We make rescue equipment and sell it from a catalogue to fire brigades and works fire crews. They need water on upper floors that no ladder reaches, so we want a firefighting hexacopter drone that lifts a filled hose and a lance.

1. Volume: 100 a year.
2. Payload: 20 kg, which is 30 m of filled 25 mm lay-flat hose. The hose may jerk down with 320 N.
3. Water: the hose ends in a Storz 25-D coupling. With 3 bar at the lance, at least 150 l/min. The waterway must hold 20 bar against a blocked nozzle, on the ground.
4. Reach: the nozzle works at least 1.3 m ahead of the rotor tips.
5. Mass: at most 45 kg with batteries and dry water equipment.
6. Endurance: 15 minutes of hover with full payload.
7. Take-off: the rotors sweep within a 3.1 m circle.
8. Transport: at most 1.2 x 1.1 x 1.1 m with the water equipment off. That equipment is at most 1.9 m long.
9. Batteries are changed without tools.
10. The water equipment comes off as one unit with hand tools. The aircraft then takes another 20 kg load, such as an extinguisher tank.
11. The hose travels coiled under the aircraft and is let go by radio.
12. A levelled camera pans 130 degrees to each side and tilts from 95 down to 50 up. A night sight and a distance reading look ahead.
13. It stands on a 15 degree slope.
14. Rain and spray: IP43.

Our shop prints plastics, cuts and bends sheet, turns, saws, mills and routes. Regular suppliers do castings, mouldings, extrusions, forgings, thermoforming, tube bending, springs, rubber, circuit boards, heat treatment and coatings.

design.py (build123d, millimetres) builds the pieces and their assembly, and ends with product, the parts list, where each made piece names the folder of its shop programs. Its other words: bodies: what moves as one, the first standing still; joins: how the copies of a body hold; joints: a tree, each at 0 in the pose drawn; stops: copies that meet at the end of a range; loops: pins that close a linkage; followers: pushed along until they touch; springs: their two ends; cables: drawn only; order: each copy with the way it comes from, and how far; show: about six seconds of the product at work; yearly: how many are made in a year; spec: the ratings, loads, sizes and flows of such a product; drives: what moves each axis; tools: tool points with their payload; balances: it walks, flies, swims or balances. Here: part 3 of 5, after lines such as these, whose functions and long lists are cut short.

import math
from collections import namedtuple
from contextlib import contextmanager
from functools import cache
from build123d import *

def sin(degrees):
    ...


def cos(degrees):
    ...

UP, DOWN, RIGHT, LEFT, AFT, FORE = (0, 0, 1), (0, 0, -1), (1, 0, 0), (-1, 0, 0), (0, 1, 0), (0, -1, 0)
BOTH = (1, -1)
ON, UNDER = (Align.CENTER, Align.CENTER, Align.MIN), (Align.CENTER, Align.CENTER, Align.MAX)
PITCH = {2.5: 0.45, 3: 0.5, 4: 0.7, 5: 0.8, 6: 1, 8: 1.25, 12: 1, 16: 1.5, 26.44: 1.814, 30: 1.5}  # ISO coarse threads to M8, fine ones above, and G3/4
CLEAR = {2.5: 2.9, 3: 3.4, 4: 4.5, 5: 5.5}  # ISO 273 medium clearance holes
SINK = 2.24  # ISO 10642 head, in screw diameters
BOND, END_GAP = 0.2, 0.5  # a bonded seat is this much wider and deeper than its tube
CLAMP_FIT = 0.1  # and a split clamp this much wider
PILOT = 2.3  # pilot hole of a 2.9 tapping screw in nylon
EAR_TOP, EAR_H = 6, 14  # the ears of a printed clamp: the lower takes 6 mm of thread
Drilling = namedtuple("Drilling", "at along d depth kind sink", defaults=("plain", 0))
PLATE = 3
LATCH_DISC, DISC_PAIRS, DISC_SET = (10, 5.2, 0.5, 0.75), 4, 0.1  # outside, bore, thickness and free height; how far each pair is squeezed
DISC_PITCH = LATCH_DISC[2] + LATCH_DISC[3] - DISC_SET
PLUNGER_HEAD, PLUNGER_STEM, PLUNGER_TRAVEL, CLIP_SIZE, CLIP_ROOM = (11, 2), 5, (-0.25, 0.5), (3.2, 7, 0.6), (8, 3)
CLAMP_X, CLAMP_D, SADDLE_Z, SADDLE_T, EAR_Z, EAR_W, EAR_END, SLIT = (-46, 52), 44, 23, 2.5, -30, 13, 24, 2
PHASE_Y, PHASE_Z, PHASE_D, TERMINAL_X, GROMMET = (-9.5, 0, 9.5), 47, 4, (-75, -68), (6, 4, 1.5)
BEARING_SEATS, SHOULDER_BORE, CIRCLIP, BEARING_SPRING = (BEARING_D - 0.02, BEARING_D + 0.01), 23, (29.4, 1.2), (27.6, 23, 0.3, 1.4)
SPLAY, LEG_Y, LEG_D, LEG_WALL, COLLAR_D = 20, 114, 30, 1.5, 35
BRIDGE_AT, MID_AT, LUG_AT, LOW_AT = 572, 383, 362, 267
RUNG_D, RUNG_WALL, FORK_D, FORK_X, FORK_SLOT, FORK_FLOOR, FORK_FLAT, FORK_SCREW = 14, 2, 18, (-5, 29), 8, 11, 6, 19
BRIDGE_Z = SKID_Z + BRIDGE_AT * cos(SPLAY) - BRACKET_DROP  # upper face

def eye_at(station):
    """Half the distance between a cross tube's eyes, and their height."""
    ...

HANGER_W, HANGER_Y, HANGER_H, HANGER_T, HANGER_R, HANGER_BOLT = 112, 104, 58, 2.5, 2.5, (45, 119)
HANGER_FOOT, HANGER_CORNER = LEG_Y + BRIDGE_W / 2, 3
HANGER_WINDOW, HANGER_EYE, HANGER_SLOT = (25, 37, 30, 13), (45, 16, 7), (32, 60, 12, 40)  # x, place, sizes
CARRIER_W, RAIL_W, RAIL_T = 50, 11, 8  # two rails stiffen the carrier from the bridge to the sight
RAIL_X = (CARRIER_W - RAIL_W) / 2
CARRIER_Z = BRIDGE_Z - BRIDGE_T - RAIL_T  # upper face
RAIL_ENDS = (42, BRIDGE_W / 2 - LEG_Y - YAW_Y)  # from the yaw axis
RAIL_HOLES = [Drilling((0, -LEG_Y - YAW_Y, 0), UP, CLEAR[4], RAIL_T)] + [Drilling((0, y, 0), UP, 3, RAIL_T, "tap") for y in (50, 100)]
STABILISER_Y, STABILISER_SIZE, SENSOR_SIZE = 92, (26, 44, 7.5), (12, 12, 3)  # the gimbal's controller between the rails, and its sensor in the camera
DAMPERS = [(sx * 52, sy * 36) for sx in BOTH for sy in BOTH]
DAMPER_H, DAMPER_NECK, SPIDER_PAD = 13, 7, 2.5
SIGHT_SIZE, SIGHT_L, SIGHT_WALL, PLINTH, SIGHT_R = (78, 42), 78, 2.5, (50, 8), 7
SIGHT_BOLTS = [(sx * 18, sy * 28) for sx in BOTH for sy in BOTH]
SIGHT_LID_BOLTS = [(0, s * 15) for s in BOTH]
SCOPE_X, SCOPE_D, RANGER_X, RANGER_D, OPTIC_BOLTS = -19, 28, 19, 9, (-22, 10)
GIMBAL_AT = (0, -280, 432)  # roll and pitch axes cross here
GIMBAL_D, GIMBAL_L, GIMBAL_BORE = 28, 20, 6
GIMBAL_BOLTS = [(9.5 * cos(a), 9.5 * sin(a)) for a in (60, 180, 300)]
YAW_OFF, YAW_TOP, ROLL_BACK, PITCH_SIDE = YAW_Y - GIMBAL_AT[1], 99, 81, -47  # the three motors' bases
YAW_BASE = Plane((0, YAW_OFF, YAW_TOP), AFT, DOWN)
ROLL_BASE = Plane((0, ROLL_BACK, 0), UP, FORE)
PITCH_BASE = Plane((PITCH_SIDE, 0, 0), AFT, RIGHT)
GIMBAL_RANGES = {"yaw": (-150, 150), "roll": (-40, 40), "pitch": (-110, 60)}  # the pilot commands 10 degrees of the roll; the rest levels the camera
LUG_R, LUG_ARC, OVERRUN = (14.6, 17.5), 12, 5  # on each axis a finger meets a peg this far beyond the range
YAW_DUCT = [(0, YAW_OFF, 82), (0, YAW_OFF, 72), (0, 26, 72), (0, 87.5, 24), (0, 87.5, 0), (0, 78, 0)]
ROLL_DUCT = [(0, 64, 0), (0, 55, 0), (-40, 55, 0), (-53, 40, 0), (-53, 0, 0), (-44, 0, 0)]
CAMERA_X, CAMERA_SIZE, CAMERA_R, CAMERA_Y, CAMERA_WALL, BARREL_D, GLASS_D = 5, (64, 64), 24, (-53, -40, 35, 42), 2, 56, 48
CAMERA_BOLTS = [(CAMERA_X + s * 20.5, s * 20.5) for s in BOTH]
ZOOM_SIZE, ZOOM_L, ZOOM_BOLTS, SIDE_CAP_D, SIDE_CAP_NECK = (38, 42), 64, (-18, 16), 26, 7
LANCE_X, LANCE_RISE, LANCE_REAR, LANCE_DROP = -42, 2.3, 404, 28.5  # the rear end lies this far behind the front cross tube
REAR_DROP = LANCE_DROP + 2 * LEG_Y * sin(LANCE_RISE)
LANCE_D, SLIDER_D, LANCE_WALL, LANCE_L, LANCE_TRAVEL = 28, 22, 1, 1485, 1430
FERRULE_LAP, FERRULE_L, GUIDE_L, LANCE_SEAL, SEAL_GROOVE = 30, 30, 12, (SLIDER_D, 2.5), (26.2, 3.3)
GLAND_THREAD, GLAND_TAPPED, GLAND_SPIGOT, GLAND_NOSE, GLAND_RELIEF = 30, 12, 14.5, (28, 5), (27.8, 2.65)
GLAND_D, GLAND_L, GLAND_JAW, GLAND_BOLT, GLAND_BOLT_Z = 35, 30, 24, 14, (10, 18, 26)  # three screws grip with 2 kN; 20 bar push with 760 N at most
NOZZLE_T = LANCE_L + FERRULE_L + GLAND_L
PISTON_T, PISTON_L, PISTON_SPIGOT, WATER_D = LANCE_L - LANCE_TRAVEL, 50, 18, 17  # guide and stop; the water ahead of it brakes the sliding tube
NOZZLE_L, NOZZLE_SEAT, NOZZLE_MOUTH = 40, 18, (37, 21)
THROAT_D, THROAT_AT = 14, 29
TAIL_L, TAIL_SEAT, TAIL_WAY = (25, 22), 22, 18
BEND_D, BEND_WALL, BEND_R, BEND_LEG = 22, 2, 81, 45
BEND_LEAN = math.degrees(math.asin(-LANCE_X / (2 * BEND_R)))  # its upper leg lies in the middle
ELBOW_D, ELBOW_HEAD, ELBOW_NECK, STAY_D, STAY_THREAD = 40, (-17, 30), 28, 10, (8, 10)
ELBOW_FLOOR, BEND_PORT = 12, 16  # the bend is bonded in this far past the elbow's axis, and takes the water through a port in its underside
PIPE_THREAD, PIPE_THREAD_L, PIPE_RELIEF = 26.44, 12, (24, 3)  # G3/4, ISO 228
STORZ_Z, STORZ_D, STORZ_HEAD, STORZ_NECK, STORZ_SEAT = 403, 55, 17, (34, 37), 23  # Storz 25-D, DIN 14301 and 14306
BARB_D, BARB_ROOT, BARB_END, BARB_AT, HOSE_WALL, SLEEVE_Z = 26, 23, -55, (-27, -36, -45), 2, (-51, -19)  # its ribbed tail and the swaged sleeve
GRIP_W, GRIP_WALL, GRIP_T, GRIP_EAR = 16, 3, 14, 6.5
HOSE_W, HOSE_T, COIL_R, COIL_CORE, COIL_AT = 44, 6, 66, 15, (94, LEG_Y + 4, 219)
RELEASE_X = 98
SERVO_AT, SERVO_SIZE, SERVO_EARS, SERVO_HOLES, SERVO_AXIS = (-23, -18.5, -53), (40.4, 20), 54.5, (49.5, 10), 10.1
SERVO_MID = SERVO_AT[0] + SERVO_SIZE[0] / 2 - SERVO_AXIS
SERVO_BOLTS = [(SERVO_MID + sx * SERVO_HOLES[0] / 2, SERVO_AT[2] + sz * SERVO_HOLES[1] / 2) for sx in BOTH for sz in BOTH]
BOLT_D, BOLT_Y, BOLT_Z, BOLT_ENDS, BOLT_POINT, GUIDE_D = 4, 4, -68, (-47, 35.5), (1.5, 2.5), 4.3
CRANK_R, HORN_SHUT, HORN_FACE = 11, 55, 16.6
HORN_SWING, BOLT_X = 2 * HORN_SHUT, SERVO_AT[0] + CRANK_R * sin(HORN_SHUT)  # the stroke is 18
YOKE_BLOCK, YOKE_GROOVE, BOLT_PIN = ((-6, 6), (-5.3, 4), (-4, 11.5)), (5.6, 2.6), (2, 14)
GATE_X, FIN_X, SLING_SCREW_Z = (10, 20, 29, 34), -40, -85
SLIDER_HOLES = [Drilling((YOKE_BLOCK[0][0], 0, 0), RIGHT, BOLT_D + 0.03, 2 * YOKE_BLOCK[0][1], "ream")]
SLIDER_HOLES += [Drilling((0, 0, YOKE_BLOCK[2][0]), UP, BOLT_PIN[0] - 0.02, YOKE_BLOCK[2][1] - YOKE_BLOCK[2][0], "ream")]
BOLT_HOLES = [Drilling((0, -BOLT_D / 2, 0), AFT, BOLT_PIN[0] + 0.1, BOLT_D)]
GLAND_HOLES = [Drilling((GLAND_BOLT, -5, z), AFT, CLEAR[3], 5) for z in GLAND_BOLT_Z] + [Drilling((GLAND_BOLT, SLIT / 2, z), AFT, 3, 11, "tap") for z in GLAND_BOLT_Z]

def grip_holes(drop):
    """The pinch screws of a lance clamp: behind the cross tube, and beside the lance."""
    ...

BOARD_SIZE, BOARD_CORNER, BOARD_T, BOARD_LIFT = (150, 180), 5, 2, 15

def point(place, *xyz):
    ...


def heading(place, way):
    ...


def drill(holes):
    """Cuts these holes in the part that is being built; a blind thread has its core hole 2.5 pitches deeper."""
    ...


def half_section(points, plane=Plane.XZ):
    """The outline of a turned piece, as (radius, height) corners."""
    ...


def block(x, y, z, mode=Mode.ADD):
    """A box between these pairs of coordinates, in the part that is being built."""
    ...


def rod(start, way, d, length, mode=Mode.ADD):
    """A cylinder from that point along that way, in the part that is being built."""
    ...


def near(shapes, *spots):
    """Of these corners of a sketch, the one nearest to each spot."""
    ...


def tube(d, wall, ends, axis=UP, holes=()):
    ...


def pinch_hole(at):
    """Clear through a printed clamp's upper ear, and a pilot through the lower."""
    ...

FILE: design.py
def rung_clip():
    """The section of a printed clamp for a cross tube: a split ring with its ears aft."""
    with BuildSketch(Plane.YZ) as clip:
        Circle(RUNG_D / 2 + 2.5)
        with Locations((RUNG_D / 2 + 4, EAR_TOP - EAR_H / 2)):
            Rectangle(10, EAR_H)
        Circle(RUNG_D / 2 + 0.1, mode=Mode.SUBTRACT)
        with Locations((RUNG_D / 2 + 4, 0)):
            Rectangle(14, SLIT, mode=Mode.SUBTRACT)
    return clip.sketch


CLIP_SCREW = (0, RUNG_D / 2 + 5.5, EAR_TOP)


def make_tank_rest():
    with BuildPart() as rest:
        extrude(rung_clip(), 6, both=True)
        with BuildSketch(Plane.YZ):
            Polygon((-6, 6.5), (-6, 17), (6, 15), (6, 6.5), (0, 8.5), align=None)
        extrude(amount=6, both=True)
        pinch_hole(CLIP_SCREW)
    return rest.part


# ---------------------------------------------------------------- Hanger and sight
def make_hanger():
    """A hat of bent sheet that stands on both bridges; z = 0 is their upper face."""
    t = HANGER_T
    with BuildPart() as hanger:
        with BuildSketch(Plane.YZ) as side:
            outer = [(HANGER_FOOT, t), (HANGER_Y, t), (HANGER_Y, HANGER_H)]
            inner = [(HANGER_Y - t, HANGER_H - t), (HANGER_Y - t, 0), (HANGER_FOOT, 0)]
            Polygon(*outer, *[(-y, z) for y, z in outer[::-1] + inner[::-1]], *inner, align=None)
            fillet(near(side.vertices(), *[(s * y, z) for s in BOTH for y, z in (outer[1], inner[0])]), HANGER_R)
            fillet(near(side.vertices(), *[(s * y, z) for s in BOTH for y, z in (outer[2], inner[1])]), HANGER_R + t)
        extrude(amount=HANGER_W / 2, both=True)
        with BuildSketch(Plane.XZ):
            with Locations(*[(s * HANGER_WINDOW[0], HANGER_WINDOW[1]) for s in BOTH]):
                RectangleRounded(*HANGER_WINDOW[2:], HANGER_CORNER)
            with Locations(*[(s * HANGER_EYE[0], HANGER_EYE[1]) for s in BOTH]):
                Circle(HANGER_EYE[2] / 2)
        extrude(amount=HANGER_Y + 1, both=True, mode=Mode.SUBTRACT)
        with BuildSketch():
            with GridLocations(2 * HANGER_SLOT[0], 2 * HANGER_SLOT[1], 2, 2):
                RectangleRounded(*HANGER_SLOT[2:], HANGER_CORNER)
            with GridLocations(2 * HANGER_BOLT[0], 2 * HANGER_BOLT[1], 2, 2):
                Circle(CLEAR[4] / 2)
            with GridLocations(2 * RAIL_X, 2 * LEG_Y, 2, 2):  # over the tips of the rails' screws
                Circle(CLEAR[4] / 2)
            Circle(CLEAR[5] / 2)
        extrude(amount=HANGER_H, mode=Mode.SUBTRACT)
    return hanger.part


def make_carrier_rail():
    with BuildPart() as rail:
        with BuildSketch():
            with Locations((0, sum(RAIL_ENDS) / 2)):
                RectangleRounded(RAIL_W, RAIL_ENDS[1] - RAIL_ENDS[0], 2.5)
        extrude(amount=RAIL_T)
        drill(RAIL_HOLES)
    return rail.part


CARRIER_HOLES = [Drilling((s * RAIL_X, hole.at[1], 0), DOWN, CLEAR.get(hole.d, hole.d), PLATE) for s in BOTH for hole in RAIL_HOLES]
CARRIER_HOLES += [Drilling((x, y, 0), DOWN, 3.2, PLATE) for x, y in SIGHT_BOLTS]
CARRIER_HOLES += [Drilling((x, y, 0), DOWN, DAMPER_NECK, PLATE) for x, y in DAMPERS + [(0, 0)]]


def make_sight_carrier():
    """The origin is on the yaw axis, in the upper face."""
    tail = RAIL_ENDS[1]
    with BuildPart() as carrier:
        with BuildSketch() as plan:
            with Locations((0, (tail - 36) / 2)):
                Rectangle(CARRIER_W, tail + 36)
            for x, y in DAMPERS:
                SlotCenterPoint((x * 0.6, y * 0.6), (x, y), 15)
            fillet([v for v in plan.vertices() if abs(abs(v.X) - CARRIER_W / 2) < 0.01], 2.5)
        extrude(amount=-PLATE)
        drill(CARRIER_HOLES)
    return carrier.part


SIGHT_Z = PLINTH[1] + SIGHT_SIZE[1] / 2  # the optical axes over the carrier
OPTIC_TOP = SIGHT_SIZE[1] / 2 - SIGHT_WALL


def make_sight_housing():
    with BuildPart() as housing:
        for inset, mode in ((0, Mode.ADD), (SIGHT_WALL, Mode.SUBTRACT)):
            with BuildSketch(Plane.XZ.offset(-SIGHT_L / 2)):
                with Locations((0, SIGHT_Z)):
                    RectangleRounded(SIGHT_SIZE[0] - 2 * inset, SIGHT_SIZE[1] - 2 * inset, SIGHT_R - inset)
            extrude(amount=SIGHT_L - inset, mode=mode)
        chamfer(housing.faces().sort_by(Axis.Y)[0].edges(), 1)
        for s in BOTH:  # two rails, with the gimbal's cable between them
            block((s * 12, s * PLINTH[0] / 2), (-35, 35), (0, PLINTH[1] + 1))
        block((-12, 12), (-35, -32), (0, PLINTH[1] + 1))
        for x, y in SIGHT_BOLTS:
            rod((x, y, 0), UP, PILOT, PLINTH[1], Mode.SUBTRACT)
        for x, z in SIGHT_LID_BOLTS:
            block((-3, 3), (SIGHT_L / 2 - 10, SIGHT_L / 2), (SIGHT_Z + z * 0.8, SIGHT_Z + z * 1.3))
            rod((x, SIGHT_L / 2, SIGHT_Z + z), FORE, PILOT, 10, Mode.SUBTRACT)
        for x, d in ((SCOPE_X, SCOPE_D), (RANGER_X, RANGER_D)):
            rod((x, 0, SIGHT_Z), FORE, d + 0.5, SIGHT_L, Mode.SUBTRACT)
            with Locations((x, OPTIC_BOLTS[0], SIGHT_Z + SIGHT_SIZE[1] / 2)):  # a boss shields the front screw
                Cone(10, 7, 4, align=ON)
                Cylinder(3.2, 4, align=ON, mode=Mode.SUBTRACT)
            for y in OPTIC_BOLTS:
                rod((x, y, SIGHT_Z), UP, CLEAR[3], SIGHT_SIZE[1], Mode.SUBTRACT)
    return housing.part


def make_sight_lid():
    with BuildPart() as lid:
        with BuildSketch():
            RectangleRounded(*SIGHT_SIZE, SIGHT_R)
            with Locations(*SIGHT_LID_BOLTS):
                Circle(1.6, mode=Mode.SUBTRACT)
            with Locations((SCOPE_X, 0), (RANGER_X, 0)):
                Circle(2.2, mode=Mode.SUBTRACT)
        extrude(amount=SIGHT_WALL)
    return lid.part


def optic(lens_d, proud):
    """A camera or ranger that hangs from the sight's roof by two M3 screws; the origin is on its axis, abreast of the yaw axis."""
    front = SIGHT_WALL - SIGHT_L / 2
    with BuildPart() as unit:
        block((-15, 15), (front + 0.5, 24), (-15, 15))
        block((-6, 6), (OPTIC_BOLTS[0] - 6, OPTIC_BOLTS[1] + 6), (15, OPTIC_TOP))
        rod((0, front + 0.5, 0), FORE, lens_d, SIGHT_WALL + 0.5 + proud)
        rod((0, -SIGHT_L / 2 - proud, 0), AFT, lens_d * 0.8, 1.5, Mode.SUBTRACT)
        for y in OPTIC_BOLTS:
            rod((0, y, OPTIC_TOP), DOWN, 3, 6.5, Mode.SUBTRACT)
    return unit.part


def make_sight_camera():
    return optic(SCOPE_D, 2)


def make_laser_ranger():
    return optic(RANGER_D, 0)


# ---------------------------------------------------------------- Gimbal: the origin is where roll and pitch axes cross
SPIDER_Z = CARRIER_Z - PLATE - DAMPER_H - GIMBAL_AT[2]  # the upper face of the spider's pads


def make_damper():
    """z = 0 is the carrier's underside; the tail on top pulls it into its hole."""
    r, low = DAMPER_NECK / 2, -DAMPER_H - SPIDER_PAD
    with BuildPart() as damper:
        revolve(half_section([(0, PLATE + 9), (1, PLATE + 9), (1.5, PLATE + 3), (5, PLATE + 1), (5, PLATE), (r, PLATE), (r, 0), (6, 0), (6, -1.5), (4.8, -2.5), (7, -5), (7, 5 - DAMPER_H),
                              (4.8, 2.5 - DAMPER_H), (6, 1.5 - DAMPER_H), (6, -DAMPER_H), (r, -DAMPER_H), (r, low), (5, low), (5, low - 1), (3, low - 2), (0, low - 2)]), Axis.Z)
    return damper.part


def motor_bolts(plane, grip, depth):
    """Counterbored holes for a gimbal motor whose face lies in that plane; the piece is on the plane's upper side."""
    for x, y in GIMBAL_BOLTS:
        rod(plane.from_local_coords((x, y, 0)), plane.z_dir, CLEAR[2.5], grip, Mode.SUBTRACT)
        rod(plane.from_local_coords((x, y, grip)), plane.z_dir, 5.2, depth, Mode.SUBTRACT)


def behind(plane):
    return Plane(plane.origin, plane.x_dir, -plane.z_dir)


def stop_lug(plane, middle, heights, root=None):
    """A rib beside a gimbal motor, at that angle in its base's plane; between the root's heights it reaches in to the hub."""
    for inner, (low, high) in [(LUG_R[0], heights)] + [(GIMBAL_D / 2 - 2, root)] * bool(root):
        corners = [(r * cos(middle + s * LUG_ARC / 2), r * sin(middle + s * LUG_ARC / 2)) for r, s in ((inner, -1), (LUG_R[1], -1), (LUG_R[1], 1), (inner, 1))]
        extrude(plane.offset(low) * Face(Wire.make_polygon(corners)), high - low, plane.z_dir)


def stop_pegs(plane, axis, finger, heights, root=None):
    """The two pegs for a finger that stands at that angle."""
    for end, s in zip(GIMBAL_RANGES[axis], (-1, 1)):
        stop_lug(plane, finger - end - s * (OVERRUN + LUG_ARC), heights, root)


def make_gimbal_spider():
    with BuildPart() as spider:
        rod((0, YAW_OFF, YAW_TOP + 4), DOWN, 35, 20)
        for x, y in DAMPERS:
            reach = math.hypot(x, y)
            with BuildSketch(Plane((0, YAW_OFF, 0), (x, y, 0), (y, -x, 0))):
                Polygon((14, YAW_TOP + 1), (reach - 20, SPIDER_Z - SPIDER_PAD), (reach, SPIDER_Z - SPIDER_PAD), (reach, SPIDER_Z), (reach - 19, SPIDER_Z), (20, YAW_TOP + 4), (14, YAW_TOP + 4), align=None)
            extrude(amount=4.5, both=True)
            rod((x, y + YAW_OFF, SPIDER_Z), DOWN, 15, SPIDER_PAD)
            rod((x, y + YAW_OFF, SPIDER_Z), DOWN, DAMPER_NECK, SPIDER_PAD, Mode.SUBTRACT)
        rod(YAW_BASE.origin, DOWN, GIMBAL_D + 1, 20, Mode.SUBTRACT)
        rod(YAW_BASE.origin, UP, GIMBAL_BORE, 9, Mode.SUBTRACT)
        motor_bolts(behind(YAW_BASE), 3, 5)
        stop_pegs(YAW_BASE, "yaw", 0, (15, GIMBAL_L - 0.3))
    return spider.part


def duct(points):
    with BuildPart() as way:
        with BuildLine() as path:
            FilletPolyline(*points, radius=6.5)
        with BuildSketch(Plane(points[0], z_dir=Vector(points[1]) - Vector(points[0]))):
            Circle(1.8)
        sweep(path=path.line)
    return way.part


def make_yaw_arm():
    top, back = YAW_TOP - GIMBAL_L, ROLL_BACK + 11
    with BuildPart() as arm:
        with BuildSketch(Plane.YZ) as side:
            knees = [(28, top - 0.5), (back, 28), (ROLL_BACK, 21), (24, top - 13)]
            Polygon((YAW_OFF, top - 0.5), *knees[:2], (back, 0), (ROLL_BACK, 0), *knees[2:], (YAW_OFF, top - 13), align=None)
            fillet(near(side.vertices(), *knees), 10)
        extrude(amount=8, both=True)
        rod((0, YAW_OFF, top), DOWN, GIMBAL_D, 13)
        rod(ROLL_BASE.origin, AFT, GIMBAL_D, back - ROLL_BACK)
        add(duct(YAW_DUCT), mode=Mode.SUBTRACT)
        motor_bolts(YAW_BASE.offset(GIMBAL_L), 5, 14)
        motor_bolts(behind(ROLL_BASE), 5, 10)
        stop_lug(YAW_BASE, 0, (16.6, GIMBAL_L + 2))
        stop_pegs(ROLL_BASE, "roll", 180, (-5, 5), (-5, -0.3))
    return arm.part


def make_roll_arm():
    back, side = ROLL_BACK - GIMBAL_L, PITCH_SIDE - 9.5
    with BuildPart() as arm:
        with BuildSketch() as plan:
            knees = [(-42, back - 1), (side, 43), (PITCH_SIDE - 1, 37), (-37, back - 9.5)]
            Polygon((0, back - 1), *knees[:2], (side, 0), (PITCH_SIDE - 1, 0), *knees[2:], (0, back - 9.5), align=None)
            fillet(near(plan.vertices(), *knees), 8)
        extrude(amount=10, both=True)
        rod((0, back, 0), FORE, GIMBAL_D, 9.5)
        rod(PITCH_BASE.origin, LEFT, GIMBAL_D, 9.5)
        add(duct(ROLL_DUCT), mode=Mode.SUBTRACT)
        motor_bolts(ROLL_BASE.offset(GIMBAL_L), 5, 6)
        motor_bolts(behind(PITCH_BASE), 5, 6)
        stop_lug(ROLL_BASE, 180, (1, GIMBAL_L + 8), (GIMBAL_L + 0.3, GIMBAL_L + 8))
        stop_pegs(PITCH_BASE, "pitch", 0, (-5, 5), (-5, -0.3))
    return arm.part


def make_gimbal_stator():
    with BuildPart() as stator:
        revolve(half_section([(GIMBAL_BORE / 2, 0), (GIMBAL_D / 2, 0), (GIMBAL_D / 2, 5), (11, 5), (11, 15), (GIMBAL_BORE / 2, 15)]), Axis.Z)
        for x, y in GIMBAL_BOLTS:
            rod((x, y, 0), UP, 2.5, 4, Mode.SUBTRACT)
    return stator.part


def make_gimbal_rotor():
    with BuildPart() as rotor:
        revolve(half_section([(11.2, 5.4), (GIMBAL_D / 2, 5.4), (GIMBAL_D / 2, GIMBAL_L), (GIMBAL_BORE / 2, GIMBAL_L), (GIMBAL_BORE / 2, 15.1), (11.2, 15.1)]), Axis.Z)
        for x, y in GIMBAL_BOLTS:
            rod((x, y, GIMBAL_L), DOWN, 2.5, 4, Mode.SUBTRACT)
    return rotor.part


def camera_section(y, inset=0):
    with BuildSketch(Plane.XZ.offset(-y)) as section:
        with Locations((CAMERA_X, 0)):
            RectangleRounded(CAMERA_SIZE[0] - 2 * inset, CAMERA_SIZE[1] - 2 * inset, CAMERA_R - inset)
    return section.sketch

def make_camera_shell():
    nose, front, back, _ = CAMERA_Y
    wall, side, top = CAMERA_WALL, CAMERA_X + CAMERA_SIZE[0] / 2, CAMERA_SIZE[1] / 2
    with BuildPart() as shell:
        extrude(camera_section(back), back - front)
        chamfer(shell.faces().sort_by(Axis.Y)[0].edges(), 3)
        rod((CAMERA_X, front, 0), FORE, BARREL_D, front - nose)
        chamfer(shell.faces().sort_by(Axis.Y)[0].edges(), 1)
        with BuildSketch(Plane.XZ.offset(-back)):  # ribs along its upper edges
            for s in BOTH:
                with Locations((CAMERA_X + s * (CAMERA_SIZE[0] / 2 - CAMERA_R), top - CAMERA_R)):
                    with PolarLocations(CAMERA_R, 3, 90 - s * 25, -s * 40, endpoint=True):
                        Rectangle(3, 3)
        extrude(amount=back - front - 6)
        with BuildSketch(Plane.XZ.offset(-nose - 5)):  # the seam of the lens ring
            with Locations((CAMERA_X, 0)):
                Circle(BARREL_D / 2)
                Circle(BARREL_D / 2 - 0.6, mode=Mode.SUBTRACT)
        extrude(amount=-1, mode=Mode.SUBTRACT)
        extrude(camera_section(back, wall), back - front - 4, mode=Mode.SUBTRACT)
        rod((CAMERA_X, 0, 0), FORE, GLASS_D - 4, -nose, Mode.SUBTRACT)
        rod((CAMERA_X, nose, 0), AFT, GLASS_D + 0.3, 3, Mode.SUBTRACT)
        block((CAMERA_X - 5, CAMERA_X + 5), (ZOOM_BOLTS[0] - 6, ZOOM_BOLTS[1] + 6), (top - 7, top - 1))
        for y in ZOOM_BOLTS:
            rod((CAMERA_X, y, top), DOWN, CLEAR[3], 8, Mode.SUBTRACT)
        for x, z in CAMERA_BOLTS:
            rod((x + math.copysign(0.8, z), back, z + math.copysign(0.8, z)), FORE, 7.5, 9)
            rod((x, back, z), FORE, PILOT, 9, Mode.SUBTRACT)
        rod((PITCH_SIDE + GIMBAL_L, 0, 0), RIGHT, GIMBAL_D - 1, 3)
        rod((PITCH_SIDE + GIMBAL_L, 0, 0), RIGHT, GIMBAL_BORE, 3, Mode.SUBTRACT)
        motor_bolts(PITCH_BASE.offset(GIMBAL_L), 3, 1)
        stop_lug(PITCH_BASE, 0, (1, GIMBAL_L + 1))
        rod((side - 1.5, 0, 0), LEFT, SIDE_CAP_D + 4, SIDE_CAP_NECK - 1.5)
        rod((side, 0, 0), LEFT, SIDE_CAP_D, SIDE_CAP_NECK, Mode.SUBTRACT)  # the driver's way to the pitch motor's screws
    return shell.part


def make_camera_back():
    _, _, back, end = CAMERA_Y
    with BuildPart() as cover:
        extrude(camera_section(end), end - back)
        chamfer(cover.faces().sort_by(Axis.Y)[-1].edges(), 4)
        extrude(camera_section(end - CAMERA_WALL, 9), end - back, mode=Mode.SUBTRACT)
        for x, z in CAMERA_BOLTS:
            rod((x, back, z), AFT, 6.4, 2.5)
            rod((x, back, z), AFT, 3.2, 2.5, Mode.SUBTRACT)
            rod((x, back + 2.5, z), AFT, 6, 9, Mode.SUBTRACT)
    return cover.part


def make_camera_cap():
    r, ledge = SIDE_CAP_D / 2 - 0.1, -SIDE_CAP_NECK - 0.2
    with BuildPart() as cap:
        revolve(half_section([(0, 6), (10, 6), (r + 1.5, 1.5), (r + 1.5, 0), (r, 0), (r, ledge), (r + 0.6, ledge), (r + 0.6, ledge - 0.5), (r - 0.4, ledge - 2.5), (r - 1.2, ledge - 2.5), (r - 1.2, 1.5), (9, 4), (0, 4)]), Axis.Z)
        with PolarLocations(r, 6):  # six fingers snap into the shell
            Box(6, 6, 3 - ledge, align=UNDER, mode=Mode.SUBTRACT)
    return cap.part


def make_zoom_block():
    top = CAMERA_SIZE[1] / 2 - 7
    with BuildPart() as zoom:
        block((-ZOOM_SIZE[0] / 2, ZOOM_SIZE[0] / 2), (-ZOOM_L / 2, ZOOM_L / 2), (-ZOOM_SIZE[1] / 2, ZOOM_SIZE[1] / 2))
        chamfer(zoom.edges().filter_by(Axis.Y), 4)
        block((-5, 5), (ZOOM_BOLTS[0] - 6, ZOOM_BOLTS[1] + 6), (0, top))
        rod((0, -ZOOM_L / 2, 0), FORE, 38, 16)
        rod((0, -48, 0), AFT, 30, 2, Mode.SUBTRACT)
        rod((0, -46, 0), AFT, 14, 2, Mode.SUBTRACT)
        for y in ZOOM_BOLTS:
            rod((0, y, top), DOWN, 3, 6.5, Mode.SUBTRACT)
    return zoom.part


def make_camera_glass():
    with BuildPart() as glass:
        Cylinder(GLASS_D / 2, 1.5, align=ON)
    return glass.part


def make_gimbal_controller():
    with BuildPart() as unit:
        with BuildSketch():
            RectangleRounded(*STABILISER_SIZE[:2], 2)
        extrude(amount=STABILISER_SIZE[2])
        with Locations(*[(x, s * STABILISER_SIZE[1] / 2, STABILISER_SIZE[2] / 2) for x, s in ((0, 1), (-8, -1), (0, -1), (8, -1))]):
            Box(6.5, 1, 4.5, mode=Mode.SUBTRACT)
    return unit.part


def make_attitude_sensor():
    with BuildPart() as unit:
        Box(*SENSOR_SIZE, align=ON)
    return unit.part


# ---------------------------------------------------------------- Hose module
MID_Z = eye_at(MID_AT)[1]
GRIPS = [Pos(LANCE_X, s * LEG_Y, MID_Z) * Rot(-LANCE_RISE, 0, 0) for s in (-1, 1)]
LANCE = GRIPS[0] * Pos(0, LANCE_REAR, -LANCE_DROP) * Rot(90, 0, 0)  # z forward, y up
BEND = LANCE * Pos(0, 0, TAIL_SEAT - TAIL_L[0]) * Rot(0, 0, 90 - BEND_LEAN)  # the bend turns toward its x
UPPER_LEG = point(BEND, 2 * BEND_R, 0, 0)
ELBOW_RUN = UPPER_LEG.Y / cos(LANCE_RISE)  # along the upper leg to the elbow's axis
ELBOW = Pos(0, 0, round(UPPER_LEG.Z + ELBOW_RUN * sin(LANCE_RISE), 2))
BEND_LEGS = (BEND_LEG, round(BEND_LEG + ELBOW_RUN + ELBOW_FLOOR - END_GAP, 1))
BEND_UP = Vector(cos(BEND_LEAN), sin(BEND_LEAN), 0)
BEND_HOLES = [Drilling(tuple(Vector(2 * BEND_R, 0, ELBOW_RUN) - BEND_UP * BEND_D / 2), tuple(BEND_UP), BEND_PORT, BEND_PORT / 2)]
ELBOW_END = STORZ_Z + STORZ_SEAT - ELBOW.position.Z
STAY_L = BRIDGE_Z + HANGER_H - HANGER_T - ELBOW.position.Z - ELBOW_HEAD[1]
ELBOW_HOLES = [Drilling((0, 0, ELBOW_HEAD[1]), DOWN, STAY_THREAD[0], STAY_THREAD[1] + 2, "blind tap")]
STAY_HOLES = [Drilling((0, 0, STAY_L), DOWN, 5, 11, "blind tap")]
STORZ = Pos(0, 0, STORZ_Z)
RELEASE = Pos(RELEASE_X, LEG_Y, MID_Z)


def round_hollows(radius=3.2):
    """Gives the inside corners of the sketch that is being built a cutter's radius."""
    offset(amount=radius, kind=Kind.INTERSECTION)
    offset(amount=-radius)


def lance_clamp(drop):
    """Two split rings at right angles: the upper for the cross tube along x, the lower for the lance along y."""
    top, low = RUNG_D / 2 + GRIP_WALL, LANCE_D / 2 + GRIP_WALL
    with BuildPart() as clamp:
        with BuildSketch(Plane.YZ):
            Circle(top)
            Rectangle(top + GRIP_EAR, 12, align=(Align.MIN, Align.CENTER))
            Rectangle(GRIP_T, drop + low + 1, align=(Align.CENTER, Align.MAX))
            round_hollows()
            Circle((RUNG_D + CLAMP_FIT) / 2, mode=Mode.SUBTRACT)
            Rectangle(20, SLIT, align=(Align.MIN, Align.CENTER), mode=Mode.SUBTRACT)
        extrude(amount=low + 9, both=True)
        with BuildSketch(Plane.XZ):
            with Locations((0, -drop)):
                Circle(low)
                Rectangle(low + GRIP_EAR, 12, align=(Align.MAX, Align.CENTER))
            with Locations((0, top + 1)):
                Rectangle(GRIP_W, drop, align=(Align.CENTER, Align.MAX))
            round_hollows()
            with Locations((0, -drop)):
                Circle((LANCE_D + CLAMP_FIT) / 2, mode=Mode.SUBTRACT)
                Rectangle(30, SLIT, align=(Align.MAX, Align.CENTER), mode=Mode.SUBTRACT)
        extrude(amount=top + 9, both=True, mode=Mode.INTERSECT)
        drill(grip_holes(drop))
    return clamp.part


def make_front_lance_clamp():
    return lance_clamp(LANCE_DROP)


def make_rear_lance_clamp():
    return lance_clamp(REAR_DROP)


def make_lance_tube():
    return tube(LANCE_D, LANCE_WALL, (0, LANCE_L))


def make_lance_ferrule():
    """It guides and seals the sliding tube; z = 0 is the outer tube's end."""
    r, lap, guide, groove, thread = GLAND_D / 2, (LANCE_D + BOND) / 2, (SLIDER_D + CLAMP_FIT) / 2, SEAL_GROOVE[0] / 2, GLAND_THREAD / 2
    core, lip, tapped_to = thread - PITCH[GLAND_THREAD] / 2, GUIDE_L + SEAL_GROOVE[1], FERRULE_L - GLAND_TAPPED
    with BuildPart() as ferrule:
        revolve(half_section([(lap + 0.4, -FERRULE_LAP), (r - 2, -FERRULE_LAP), (r, 4 - FERRULE_LAP), (r, FERRULE_L), (thread, FERRULE_L), (thread, tapped_to), (core, tapped_to), (core, lip),
                              (groove + 0.5, lip), (groove, lip - 1), (groove, GUIDE_L), (guide, GUIDE_L), (guide, 0.5), (guide + 0.5, 0), (lap, 0), (lap, 0.4 - FERRULE_LAP)]), Axis.Z)
    return ferrule.part


SLIDER_ENDS = (PISTON_T, NOZZLE_T + NOZZLE_SEAT)


def make_lance_slider():
    return tube(SLIDER_D, LANCE_WALL, SLIDER_ENDS)


def make_lance_piston():
    """z = 0 is the shoulder for the sliding tube."""
    r, spigot = LANCE_D / 2 - LANCE_WALL - 0.15, SLIDER_D / 2 - LANCE_WALL - BOND / 2
    with BuildPart() as piston:
        revolve(half_section([(WATER_D / 2, -PISTON_L), (r - 0.5, -PISTON_L), (r, 0.5 - PISTON_L), (r, -0.5), (r - 0.5, 0), (spigot, 0), (spigot, PISTON_SPIGOT - 0.4), (spigot - 0.4, PISTON_SPIGOT), (WATER_D / 2, PISTON_SPIGOT)]), Axis.Z)
    return piston.part


def make_lance_collar():
    """It screws into the ferrule, and its split jaw locks the sliding tube; z = 0 is its shoulder."""
    r, thread, nose, relief, bore = GLAND_D / 2, GLAND_THREAD / 2, GLAND_NOSE[0] / 2, GLAND_RELIEF[0] / 2, (SLIDER_D + CLAMP_FIT) / 2
    start = GLAND_NOSE[1] - GLAND_SPIGOT
    with BuildPart() as collar:
        revolve(half_section([(bore, -GLAND_SPIGOT), (nose - 0.4, -GLAND_SPIGOT), (nose, 0.4 - GLAND_SPIGOT), (nose, start), (thread, start + 1), (thread, -GLAND_RELIEF[1]), (relief, -GLAND_RELIEF[1]),
                              (relief, 0), (r, 0), (r, GLAND_L - 0.5), (r - 0.5, GLAND_L), (bore, GLAND_L)]), Axis.Z)
        block((0, r), (-SLIT / 2, SLIT / 2), (GLAND_L - GLAND_JAW, GLAND_L), Mode.SUBTRACT)
        block((0, r), (-r, r), (GLAND_L - GLAND_JAW - SLIT, GLAND_L - GLAND_JAW), Mode.SUBTRACT)
        with BuildSketch(Plane.XZ.offset(-GLAND_HOLES[0].at[1])):  # the seats of the screws' heads
            for z in GLAND_BOLT_Z:
                SlotCenterPoint((GLAND_BOLT + 3, z), (GLAND_BOLT, z), 6)
        extrude(amount=10, mode=Mode.SUBTRACT)
        drill(GLAND_HOLES)
    return collar.part


def make_nozzle():
    """A jet nozzle with a flared mouth; z = 0 meets the lance's collar."""
    with BuildPart() as nozzle:
        for wall, d, z, mode in ((0, LANCE_D - 2, NOZZLE_SEAT, Mode.ADD), (3, THROAT_D, THROAT_AT, Mode.SUBTRACT)):
            with BuildSketch(Plane.XY.offset(z)):
                Circle(d / 2)
            with BuildSketch(Plane.XY.offset(NOZZLE_L)):
                Ellipse(NOZZLE_MOUTH[0] / 2 - wall * 2.5, NOZZLE_MOUTH[1] / 2 - wall * 0.8)
            loft(mode=mode)
        Cylinder(LANCE_D / 2, NOZZLE_SEAT, align=ON)
        seat, bore = SLIDER_D / 2 + 0.15, SLIDER_D / 2 - LANCE_WALL
        revolve(half_section([(0, 0), (seat, 0), (seat, NOZZLE_SEAT), (bore, NOZZLE_SEAT), (THROAT_D / 2, THROAT_AT), (0, THROAT_AT)]), Axis.Z, mode=Mode.SUBTRACT)
    return nozzle.part


def make_lance_tail():
    """The union between lance and bend; z = 0 is the lance tube's end."""
    r, lance, bend, floor = GLAND_D / 2, (LANCE_D + BOND) / 2, (BEND_D + BOND) / 2, TAIL_SEAT - TAIL_L[0]
    with BuildPart() as tail:
        revolve(half_section([(bend, -TAIL_L[0]), (r - 3, -TAIL_L[0]), (r, -6), (r, TAIL_L[1]), (lance + 0.4, TAIL_L[1]), (lance, TAIL_L[1] - 0.4), (lance, 0), (TAIL_WAY / 2, 0), (TAIL_WAY / 2, floor), (bend, floor)]), Axis.Z)
    return tail.part


def make_return_bend():
    with BuildPart() as bend:
        with BuildLine(Plane.XZ) as path:
            Line((0, 0), (0, -BEND_LEGS[0]))
            ThreePointArc((0, -BEND_LEGS[0]), (BEND_R, -BEND_LEGS[0] - BEND_R), (2 * BEND_R, -BEND_LEGS[0]))
            Line((2 * BEND_R, -BEND_LEGS[0]), (2 * BEND_R, BEND_LEGS[1] - BEND_LEGS[0]))
        with BuildSketch():
            Circle(BEND_D / 2)
            Circle(BEND_D / 2 - BEND_WALL, mode=Mode.SUBTRACT)
        sweep(path=path.line)
        drill(BEND_HOLES)
    return bend.part


def make_hose_elbow():
    """The origin is where the bend's axis meets its own."""
    r, neck, thread, relief, (low, top) = ELBOW_D / 2, ELBOW_NECK / 2, PIPE_THREAD / 2, PIPE_RELIEF[0] / 2, ELBOW_HEAD
    run_out, shoulder = ELBOW_END + PIPE_THREAD_L, ELBOW_END + PIPE_THREAD_L + PIPE_RELIEF[1]
    aft = Vector(0, cos(LANCE_RISE), -sin(LANCE_RISE))
    with BuildPart() as elbow:
        revolve(half_section([(TAIL_WAY / 2, ELBOW_END), (thread - 1.2, ELBOW_END), (thread, ELBOW_END + 1.2), (thread, run_out), (relief, run_out), (relief, shoulder), (neck, shoulder), (neck, low - 6),
                              (r, low), (r, top - 13), (STAY_D, top), (0, top), (0, 0), (TAIL_WAY / 2, 0)]), Axis.Z)
        rod(aft * -ELBOW_FLOOR, aft, BEND_D + BOND, ELBOW_D, Mode.SUBTRACT)
        drill(ELBOW_HOLES)
    return elbow.part


def make_hose_stay():
    """z = 0 is its shoulder on the elbow."""
    r, thread, length = STAY_D / 2, STAY_THREAD[0] / 2, STAY_THREAD[1]
    with BuildPart() as stay:
        revolve(half_section([(0, -length), (thread - 0.8, -length), (thread, 0.8 - length), (thread, -2), (thread - 0.9, -2), (thread - 0.9, 0), (r, 0), (r, STAY_L), (0, STAY_L)]), Axis.Z)
        drill(STAY_HOLES)
    return stay.part


def storz_head(s):
    """One head of the coupling, on that side of z = 0, with its grip ribs."""
    # The claws, which lock with a third of a turn, and the lip seals are left out
    with BuildPart() as head:
        rod((0, 0, 0), (0, 0, s), STORZ_D - 4, STORZ_HEAD)
        chamfer(head.edges().sort_by(Axis.Z)[-(s > 0)], 5)
        with BuildSketch():
            with PolarLocations(STORZ_D / 2 - 2, 6):
                Rectangle(4, 5)
        extrude(amount=s * (STORZ_HEAD - 5))
    return head.part


def make_hose_coupling():
    with BuildPart() as half:
        add(storz_head(1))
        Cylinder(STORZ_NECK[0] / 2, STORZ_NECK[1], align=ON)
        rod((0, 0, STORZ_SEAT), UP, PIPE_THREAD, STORZ_NECK[1], Mode.SUBTRACT)
        Cylinder(TAIL_WAY / 2, STORZ_SEAT, align=ON, mode=Mode.SUBTRACT)
    return half.part


def make_hose_tail():
    r, root = BARB_D / 2, BARB_ROOT / 2
    ribs = [corner for z in BARB_AT for corner in ((r, z + 2), (root, z + 2), (root, z - 2), (r, z - 2))]
    with BuildPart() as half:
        add(storz_head(-1))
        revolve(half_section([(0, -STORZ_HEAD), (r, -STORZ_HEAD), *ribs, (r, BARB_END + 3), (root, BARB_END), (0, BARB_END)]), Axis.Z)
        Cylinder(TAIL_WAY / 2, -BARB_END, align=UNDER, mode=Mode.SUBTRACT)
    return half.part


def make_hose_sleeve():
    """As swaged: a bead presses the hose into each groove of the tail."""
    r = BARB_D / 2 + HOSE_WALL
    inside = [(r, SLEEVE_Z[1]), *[corner for z in BARB_AT for corner in ((r, z + 2), (r - 0.8, z), (r, z - 2))], (r, SLEEVE_Z[0])]
    with BuildPart() as sleeve:
        revolve(half_section(inside + [(x + 1.2, z) for x, z in inside[::-1]]), Axis.Z)
    return sleeve.part


# the hanging hose from its tail down to its coil: middle of each section, its slope under the level, forward, and its sizes
HOSE_ROWS = [((5, 0, 328), 90, 32, 20), ((17, 2, 300), 93, 35, 9), ((39, 9, 255), 100, 39, HOSE_T), ((65, 26, 206), 115, 42, HOSE_T), ((87, 62, 169), 146, 42, HOSE_T),
             ((COIL_AT[0], 104, 158), 180, 42, HOSE_T)]


def make_hose():
    """Lay-flat hose: round where it grips its tail, then flat down to its coil."""
    # Drawn empty and shut; its far coupling and the rest of its length are left out
    top, nose, r = STORZ_Z - STORZ_HEAD - 1, STORZ_Z + BARB_END, BARB_D / 2 + HOSE_WALL
    with BuildPart() as hose:
        with BuildSketch(Plane((0, 0, nose - 2), RIGHT, DOWN)):
            Ellipse(r - 0.4, r - 0.5)
        for at, slope, width, thick in HOSE_ROWS:
            with BuildSketch(Plane(at, RIGHT, (0, -cos(slope), -sin(slope)))):
                Ellipse(width / 2, thick / 2)
        loft()
        rod((0, 0, top), DOWN, 2 * r, top - nose + 2.5)
        rod((0, 0, top), DOWN, BARB_D - 0.04, top - nose + 1, Mode.SUBTRACT)
        with BuildSketch(Plane.YZ.offset(COIL_AT[0])):
            with Locations(COIL_AT[1:]):
                Circle(COIL_R)
                Circle(COIL_CORE, mode=Mode.SUBTRACT)
        extrude(amount=HOSE_W / 2, both=True)
        for s in BOTH:  # the edges of its turns
            with BuildSketch(Plane.YZ.offset(COIL_AT[0] + s * HOSE_W / 2)):
                with Locations(COIL_AT[1:]):
                    for r in range(COIL_R - 12, COIL_CORE, -HOSE_T):
                        Circle(r + 0.6)
                        Circle(r - 0.6, mode=Mode.SUBTRACT)
            extrude(amount=-s * 0.8, mode=Mode.SUBTRACT)
    return hose.part


def make_release_frame():
    """The origin is on the cross tube's axis."""
    face, (a, b, c, d), back = SERVO_AT[1] + 2.5, GATE_X, BOLT_Y + YOKE_BLOCK[1][1] + 0.3
    with BuildPart() as frame:
        extrude(rung_clip(), 6, both=True)
        block((-6, 6), (-5, 5), (-36, -8))
        block((-18, b - 1), (face, BOLT_Y + 5), (-40, -34))
        block((FIN_X - 1, b - 1), (face, face + 4), (-65, -39))
        block((FIN_X - 1, FIN_X + 6), (face, face + 9), (-65, -39))
        block((a - 2, b - 1), (face, BOLT_Y + 5), (-65, -39))
        block((FIN_X - 2, FIN_X + 1), (face, BOLT_Y + 8), (-91, -39))
        block((FIN_X, a), (back, BOLT_Y + 8), (-65, -57))  # the slider's back runs along this rail
        rod((FIN_X, BOLT_Y, BOLT_Z), LEFT, 8, 4)
        with BuildSketch(Plane.XZ.offset(-BOLT_Y)):  # the gate that the bolt shuts
            Polygon((a, BOLT_Z - 5), (d, BOLT_Z - 5), (d, -56), (a, -56), align=None)
            with Locations(((b + c) / 2, -56)):
                Circle((c - b) / 2 + d - c)
                Circle((c - b) / 2, mode=Mode.SUBTRACT)
                Rectangle(c - b, 36, align=(Align.CENTER, Align.MAX), mode=Mode.SUBTRACT)
        extrude(amount=5, both=True)
        drill([Drilling((x, BOLT_Y, BOLT_Z), RIGHT, GUIDE_D, depth, "plain", GUIDE_D + 2) for x, depth in ((FIN_X - 4, b - FIN_X + 4), (c, d - c))])
        with BuildSketch(Plane.XZ.offset(-face)):
            with Locations((SERVO_MID, SERVO_AT[2])):
                Rectangle(SERVO_SIZE[0] + 0.5, SERVO_SIZE[1] + 0.5)
        extrude(amount=-10, mode=Mode.SUBTRACT)
        for x, z in SERVO_BOLTS:
            rod((x, face, z), AFT, PILOT, 8.5, Mode.SUBTRACT)
        pinch_hole(CLIP_SCREW)
        rod((FIN_X - 2, BOLT_Y, SLING_SCREW_Z), RIGHT, CLEAR[3], 3, Mode.SUBTRACT)
    return frame.part


def make_servo_case():
    """A standard servo: the ears' underside is z = 0, the output's axis is z, and the case's longer end lies toward +x."""
    mid = SERVO_MID - SERVO_AT[0]
    with BuildPart() as case:
        with BuildSketch(Plane.XY.offset(-26.7)):
            with Locations((mid, 0)):
                RectangleRounded(*SERVO_SIZE, 1)
        extrude(amount=36.7)
        with BuildSketch():
            with Locations((mid, 0)):
                RectangleRounded(SERVO_EARS, SERVO_SIZE[1], 1.6)
                with GridLocations(*SERVO_HOLES, 2, 2):
                    Circle(2.2, mode=Mode.SUBTRACT)
        extrude(amount=2.5)
        rod((0, 0, 10), UP, 13, 1.6)
        rod((0, 0, 11.6), DOWN, 6, 4, Mode.SUBTRACT)
    return case.part


def servo_spline(d, turn=0):
    with BuildSketch(Plane.XY.offset(11.8)) as teeth:
        Polygon(*[((d / 2 - 0.3 * (k % 2)) * cos(turn + 7.2 * k), (d / 2 - 0.3 * (k % 2)) * sin(turn + 7.2 * k)) for k in range(50)], align=None)
    return teeth.sketch


def make_servo_output():
    with BuildPart() as output:
        rod((0, 0, 7.7), UP, 5.9, 4.1)
        extrude(servo_spline(5.9, -HORN_SHUT), 3.6)
        rod((0, 0, 15.4), DOWN, 3, 6, Mode.SUBTRACT)
    return output.part


def make_servo_arm():
    """An arm for the 25-tooth spline, with an M3 hole; it points along +y."""
    with BuildPart() as arm:
        rod((0, 0, HORN_FACE), DOWN, 9, 4.5)
        with BuildSketch(Plane.XY.offset(HORN_FACE)):
            SlotCenterPoint((0, CRANK_R / 2), (0, CRANK_R), 7)
        extrude(amount=-4)
        extrude(servo_spline(5.94), 3.6, mode=Mode.SUBTRACT)
        rod((0, 0, HORN_FACE), DOWN, 3.2, 2, Mode.SUBTRACT)
        rod((0, CRANK_R, HORN_FACE), DOWN, 3, 4, Mode.SUBTRACT)
    return arm.part


def make_release_bolt():
    """It lies along z, with its cross hole at the origin."""
    r, (tail, tip) = BOLT_D / 2, [round(x - BOLT_X, 1) for x in BOLT_ENDS]
    with BuildPart() as bolt:
        revolve(half_section([(0, tail), (r - 0.4, tail), (r, tail + 0.4), (r, tip - BOLT_POINT[1]), (BOLT_POINT[0] / 2, tip), (0, tip)]), Axis.Z)
        drill(BOLT_HOLES)
    return bolt.part


def make_release_slider():
    """The origin is on the bolt's axis."""
    with BuildPart() as slider:
        block(*YOKE_BLOCK)
        with BuildSketch(Plane.XZ.offset(-YOKE_BLOCK[1][0])):
            SlotCenterPoint((0, YOKE_BLOCK[2][1]), (0, SERVO_AT[2] - CRANK_R - BOLT_Z - 0.3), YOKE_GROOVE[0])
        extrude(amount=-YOKE_GROOVE[1], mode=Mode.SUBTRACT)
        drill(SLIDER_HOLES)
    return slider.part


def make_hose_sling():
    """Webbing from the frame's fin through the coil's core to the bolt, in the release frame's coordinates."""
    left, right, half = FIN_X + 1, (GATE_X[1] + GATE_X[2]) / 2, 6
    low = COIL_AT[2] - MID_Z + math.sqrt(COIL_CORE**2 - half**2)
    with BuildPart() as sling:
        with BuildSketch(Plane.XZ.offset(-BOLT_Y)) as side:
            Polygon((left, SLING_SCREW_Z + 6), (left, low - 1), (right + 0.5, low - 1), (right + 0.5, BOLT_Z + 7), (right - 0.5, BOLT_Z + 7), (right - 0.5, low), (left + 1, low), (left + 1, SLING_SCREW_Z + 6), align=None)
            fillet(near(side.vertices(), (left, low - 1), (right + 0.5, low - 1)), 4)
            fillet(near(side.vertices(), (left + 1, low), (right - 0.5, low)), 3)
        extrude(amount=half, both=True)
        rod((left, BOLT_Y, SLING_SCREW_Z), RIGHT, CLEAR[3], 1, Mode.SUBTRACT)
        rod((right - 1, BOLT_Y, BOLT_Z - 0.5), RIGHT, BOLT_D + 1, 2, Mode.SUBTRACT)
    return sling.part


# ---------------------------------------------------------------- Standard parts
def screw(d, length, head, key):
    """A screw with that head outline and a hexagon socket."""
    tip = d / 10
    with BuildPart() as piece:
        revolve(half_section([(0, -length), (d / 2 - tip, -length), (d / 2, tip - length), *head, (0, head[-1][1])]), Axis.Z)
        with BuildSketch(Plane.XY.offset(head[-1][1])):
            RegularPolygon(key / 2, 6, major_radius=False)
        extrude(amount=-0.35 * d, mode=Mode.SUBTRACT)
    return piece.part


def make_button_screw(d, length):
    r, key = {2.5: (2.35, 1.5), 3: (2.85, 2), 4: (3.8, 2.5), 5: (4.75, 3), 6: (5.25, 4)}[d]
    return screw(d, length, [(d / 2, 0), (r, 0), (r, 0.1 * d), (0.8 * r, 0.35 * d), (0.5 * r, 0.55 * d)], key)


def make_cap_screw(d, length):
    r, key = {3: (2.75, 2.5), 4: (3.5, 3)}[d]
    return screw(d, length, [(d / 2, 0), (r, 0), (r, d)], key)


def make_sunk_screw(d, length):
    return screw(d, length, [(d / 2, -0.62 * d), (SINK * d / 2, 0)], {3: 2, 4: 2.5, 5: 3}[d])


def make_tapping_screw(length):
    with BuildPart() as piece:
        revolve(half_section([(0, -length), (0.3, -length), (1.45, 2.3 - length), (1.45, 0), (2.75, 0), (2.75, 1.4), (1.8, 2.4), (0, 2.4)]), Axis.Z)
        with Locations((0, 0, 2.4)):
            Box(3, 0.6, 2, mode=Mode.SUBTRACT)
            Box(0.6, 3, 2, mode=Mode.SUBTRACT)
    return piece.part


def make_thumb_screw():
    with BuildPart() as piece:
        revolve(half_section([(0, -12), (2, -12), (2, 0), (4, 0), (4, 6), (8, 6), (8, 9.5), (0, 9.5)]), Axis.Z)
    return piece.part


def make_lock_nut(d):
    flats, body, height = {3: (5.5, 2.4, 4), 5: (8, 4.2, 6.2)}[d]
    with BuildPart() as nut:
        with BuildSketch():
            RegularPolygon(flats / 2, 6, major_radius=False)
        extrude(amount=body)
        Cylinder(flats / 2 - 0.15, height, align=ON)
        Cylinder(d / 2, height, align=ON, mode=Mode.SUBTRACT)
    return nut.part


def make_disc_spring(d, bore, t, height):
    """Unloaded, with its outer edge on z = 0."""
    with BuildPart() as disc:
        revolve(half_section([(d / 2, 0), (d / 2, t), (bore / 2, height), (bore / 2, height - t)]), Axis.Z)
    return disc.part


def make_latch_spring():
    """The stack at its fitted height; each nested pair is drawn as one cone"""
    r, bore, t, land = LATCH_DISC[0] / 2, LATCH_DISC[1] / 2, 2 * LATCH_DISC[2], 0.3
    cone = [(r - land, 0), (r, 0), (r, t), (bore + land, DISC_PITCH), (bore, DISC_PITCH), (bore, DISC_PITCH - t)]
    with BuildPart() as stack:
        for k in range(DISC_PAIRS):
            revolve(half_section([(x, k * DISC_PITCH + (DISC_PITCH - z if k % 2 else z)) for x, z in cone]), Axis.Z)
    return stack.part


def make_e_clip():
    groove, d, t = CLIP_SIZE
    with BuildPart() as clip:
        with BuildSketch():
            Circle(d / 2)
            Circle(groove / 2, mode=Mode.SUBTRACT)
            Polygon((0, -1.35), (1, -1.35), (d / 2, -2.2), (d / 2, 2.2), (1, 1.35), (0, 1.35), align=None, mode=Mode.SUBTRACT)
        extrude(amount=t)
    return clip.part


def make_bore_circlip():
    r, t = CIRCLIP[0] / 2, CIRCLIP[1]
    with BuildPart() as ring:
        with BuildSketch():
            Circle(r)
            with Locations((0, -0.6)):
                Circle(r - 2.3, mode=Mode.SUBTRACT)
            with PolarLocations(r - 2.7, 2, -113, 46, endpoint=True):  # lugs for the pliers
                Circle(2.1)
                Circle(1, mode=Mode.SUBTRACT)
            Rectangle(5.4, 2 * r, align=(Align.CENTER, Align.MAX), mode=Mode.SUBTRACT)
        extrude(amount=t)
    return ring.part


def make_bearing_spring():
    """A washer with three waves, at its working height."""
    d, bore, t, height = BEARING_SPRING
    wave = (height - t) / 2
    edges = [Edge.make_spline([(r * cos(a), r * sin(a), wave + wave * cos(3 * a)) for a in range(0, 360, 10)], periodic=True) for r in (bore / 2, d / 2)]
    with BuildPart() as washer:
        extrude(Face.make_surface_from_curves(*edges), amount=t, dir=UP)
    return washer.part


def make_grommet():
    """z = 0 is the panel's outer face."""
    (hole, bore, panel), flange, t = GROMMET, 4.5, 1.5
    with BuildPart() as grommet:
        revolve(half_section([(bore / 2, t), (flange - 0.6, t), (flange, t - 0.6), (flange, 0), (hole / 2, 0), (hole / 2, -panel), (flange, -panel), (flange, 0.6 - panel - t), (flange - 0.6, -panel - t), (bore / 2, -panel - t)]), Axis.Z)
    return grommet.part


def make_ring(bore, d, height):
    """A washer, a spacer, or a ring of a bearing."""
    # A wave washer is drawn flat, as it is squeezed, and a bearing without its balls and seals
    return tube(d, (d - bore) / 2, (0, height))


def make_dowel(d, length):
    with BuildPart() as dowel:
        Cylinder(d / 2, length, align=ON)
        chamfer(dowel.edges().filter_by(GeomType.CIRCLE), 0.4)
    return dowel.part


def make_o_ring(bore, cord):
    with BuildPart() as ring:
        Torus((bore + cord) / 2, cord / 2)
    return ring.part


HEXAGON_STANDOFF_M = 3  # thread, major diameter
HEXAGON_STANDOFF_L = BOARD_LIFT
HEXAGON_STANDOFF_AF = 5.5  # width across flats
HEXAGON_STANDOFF_DEPTH = 6  # thread depth from each end


def make_hexagon_standoff_standoff():
    up = (Align.CENTER, Align.CENTER, Align.MIN)
    with BuildPart() as standoff:
        Cylinder(0.59 * HEXAGON_STANDOFF_AF, HEXAGON_STANDOFF_L, align=up)
        chamfer(standoff.edges().filter_by(GeomType.CIRCLE), 0.08 * HEXAGON_STANDOFF_AF)  # turned ends, which cut the hexagon's corners
        with BuildSketch():
            RegularPolygon(HEXAGON_STANDOFF_AF / 2, 6, major_radius=False, rotation=30)
        extrude(amount=HEXAGON_STANDOFF_L, mode=Mode.INTERSECT)
        with Locations((0, 0, 0), (0, 0, HEXAGON_STANDOFF_L - HEXAGON_STANDOFF_DEPTH)):
            Cylinder(HEXAGON_STANDOFF_M / 2, HEXAGON_STANDOFF_DEPTH, align=up, mode=Mode.SUBTRACT)  # threads, at their major diameter
    return standoff.part


PANEL_PUSH_BUTTON_BARREL = 12  # barrel thread, major diameter
PANEL_PUSH_BUTTON_HEAD = 14  # head diameter
PANEL_PUSH_BUTTON_HEAD_H = 1.5  # head height
PANEL_PUSH_BUTTON_BUTTON = 9  # button diameter
PANEL_PUSH_BUTTON_RAISE = 0.3  # how far the button stands above the head
PANEL_PUSH_BUTTON_TRAVEL = 1.5  # button travel
PANEL_PUSH_BUTTON_THREAD_L = 12  # threaded length behind the panel's front
PANEL_PUSH_BUTTON_DEPTH = 18  # depth behind the panel's front, without the tabs
PANEL_PUSH_BUTTON_TABS = [[-2.5, 0], [2.5, 0]]  # tabs' places, x and y
PANEL_PUSH_BUTTON_TAB_L = 5  # tab length
PANEL_PUSH_BUTTON_NUT = 14  # nut across flats
PANEL_PUSH_BUTTON_PANEL = 2  # panel thickness for which the nut is drawn
PANEL_PUSH_BUTTON_RING = []  # diameter of the light ring, on lit sizes


def make_panel_push_button_body():
    with BuildPart() as body:
        with Locations((0, 0, PANEL_PUSH_BUTTON_HEAD_H / 2)):
            Cylinder(PANEL_PUSH_BUTTON_HEAD / 2, PANEL_PUSH_BUTTON_HEAD_H)
        chamfer(body.edges().sort_by(Axis.Z)[-1], 0.8)
        with Locations((0, 0, -PANEL_PUSH_BUTTON_THREAD_L / 2)):
            Cylinder(PANEL_PUSH_BUTTON_BARREL / 2, PANEL_PUSH_BUTTON_THREAD_L)
        with Locations((0, 0, -PANEL_PUSH_BUTTON_DEPTH / 2)):
            Cylinder(PANEL_PUSH_BUTTON_BARREL / 2 - 1, PANEL_PUSH_BUTTON_DEPTH)  # plastic switch block
        with Locations(*[(x, y, -PANEL_PUSH_BUTTON_DEPTH - PANEL_PUSH_BUTTON_TAB_L / 2) for x, y in PANEL_PUSH_BUTTON_TABS]):
            Box(0.5, 2.2 if PANEL_PUSH_BUTTON_BARREL < 14 else 2.8, PANEL_PUSH_BUTTON_TAB_L)
        with Locations(*[Location((x, y, -PANEL_PUSH_BUTTON_DEPTH - PANEL_PUSH_BUTTON_TAB_L + 2), (0, 90, 0)) for x, y in PANEL_PUSH_BUTTON_TABS]):
            Cylinder(0.6, 1, mode=Mode.SUBTRACT)
        for ring in PANEL_PUSH_BUTTON_RING:  # light ring round the button
            with Locations((0, 0, PANEL_PUSH_BUTTON_HEAD_H)):
                Cylinder(ring / 2, 0.5, mode=Mode.SUBTRACT)
        with Locations((0, 0, PANEL_PUSH_BUTTON_HEAD_H - 2.6 - PANEL_PUSH_BUTTON_TRAVEL)):
            Cylinder(PANEL_PUSH_BUTTON_BUTTON / 2 + 0.1, 9, align=(Align.CENTER, Align.CENTER, Align.MIN), mode=Mode.SUBTRACT)
    return body.part


def make_panel_push_button_button():
    with BuildPart() as button:
        with Locations((0, 0, PANEL_PUSH_BUTTON_HEAD_H - 2.5)):
            Cylinder(PANEL_PUSH_BUTTON_BUTTON / 2, 2.5 + PANEL_PUSH_BUTTON_RAISE, align=(Align.CENTER, Align.CENTER, Align.MIN))
        fillet(button.edges().sort_by(Axis.Z)[-1], 0.25)
    return button.part


def make_panel_push_button_nut():
    with BuildPart() as nut:
        with BuildSketch(Plane.XY.offset(-PANEL_PUSH_BUTTON_PANEL)):
            RegularPolygon(PANEL_PUSH_BUTTON_NUT / 2, 6, major_radius=False)
            Circle(PANEL_PUSH_BUTTON_BARREL / 2 + 0.04, mode=Mode.SUBTRACT)
        extrude(amount=-3)
    return nut.part


# ---------------------------------------------------------------- Where each copy goes, in the order of assembly
PLACES, BODIES, JOINS, ORDER, JOINTS, STOPS_AT, LOOPS, FOLLOWERS, SPRINGS, DRIVES, CABLES = {}, {"frame": []}, [], [], [], [], [], [], [], [], []
BENCH = [ORDER]  # the steps of the group that is being built


def copy_of(piece, place, body):
    PLACES.setdefault(piece, []).append(place)
    BODIES.setdefault(body, []).append(name := f"{piece}-{len(PLACES[piece])}")
    return name


def put(piece, place, body="frame", way=None, travel=20, join=(), **how):
    """One step: a copy comes from that way, which is given in its own coordinates, and is joined to (copy, kind) pairs."""
    name = copy_of(piece, place, body)
    BENCH[-1].append({"put": [name], **({"from": heading(place, way), "travel": travel} if way else {}), **how})
    JOINS.extend([name, other, kind] for other, kind in join)
    return name


def put_unit(parts, place, way, travel):
    """One step for the (piece, body) parts of a bought unit."""
    names = [copy_of(piece, place, body) for piece, body in parts]
    BENCH[-1].append({"put": names, "from": heading(place, way), "travel": travel})
    return names


def fasten(piece, place, holes, grip=0, body="frame"):
    """A screw for each hole, with its head that far before the mouth."""
    length = float(piece.rpartition("x")[2])
    return [put(piece, place * Plane(Vector(h.at) - Vector(h.along) * grip, z_dir=-Vector(h.along)).location, body, UP, length + 1) for h in holes]


def spots(points, along):
    return [Drilling(at, along, 0, 0) for at in points]


@contextmanager
def group(name, way, travel):
    """What is put inside is built aside, and then comes from that way as one."""
    BENCH.append([])
    yield
    steps = BENCH.pop()
    BENCH[-1].extend([{"group": name, "steps": steps}, {"put": ["@" + name], "from": Vector(way), "travel": travel}])


def joint(name, kind, on, moves, place, at, axis, **more):
    JOINTS.append({"name": name, "type": kind, "on": on, "moves": moves, "at": point(place, *at), "axis": heading(place, axis), **more})


def across(x, y, z):
    """Lays a piece's z along +y."""
    return Pos(x, y, z) * Rot(-90, 0, 0)


ATHWART = Rot(0, 0, 90)  # the propellers stand square to their arms
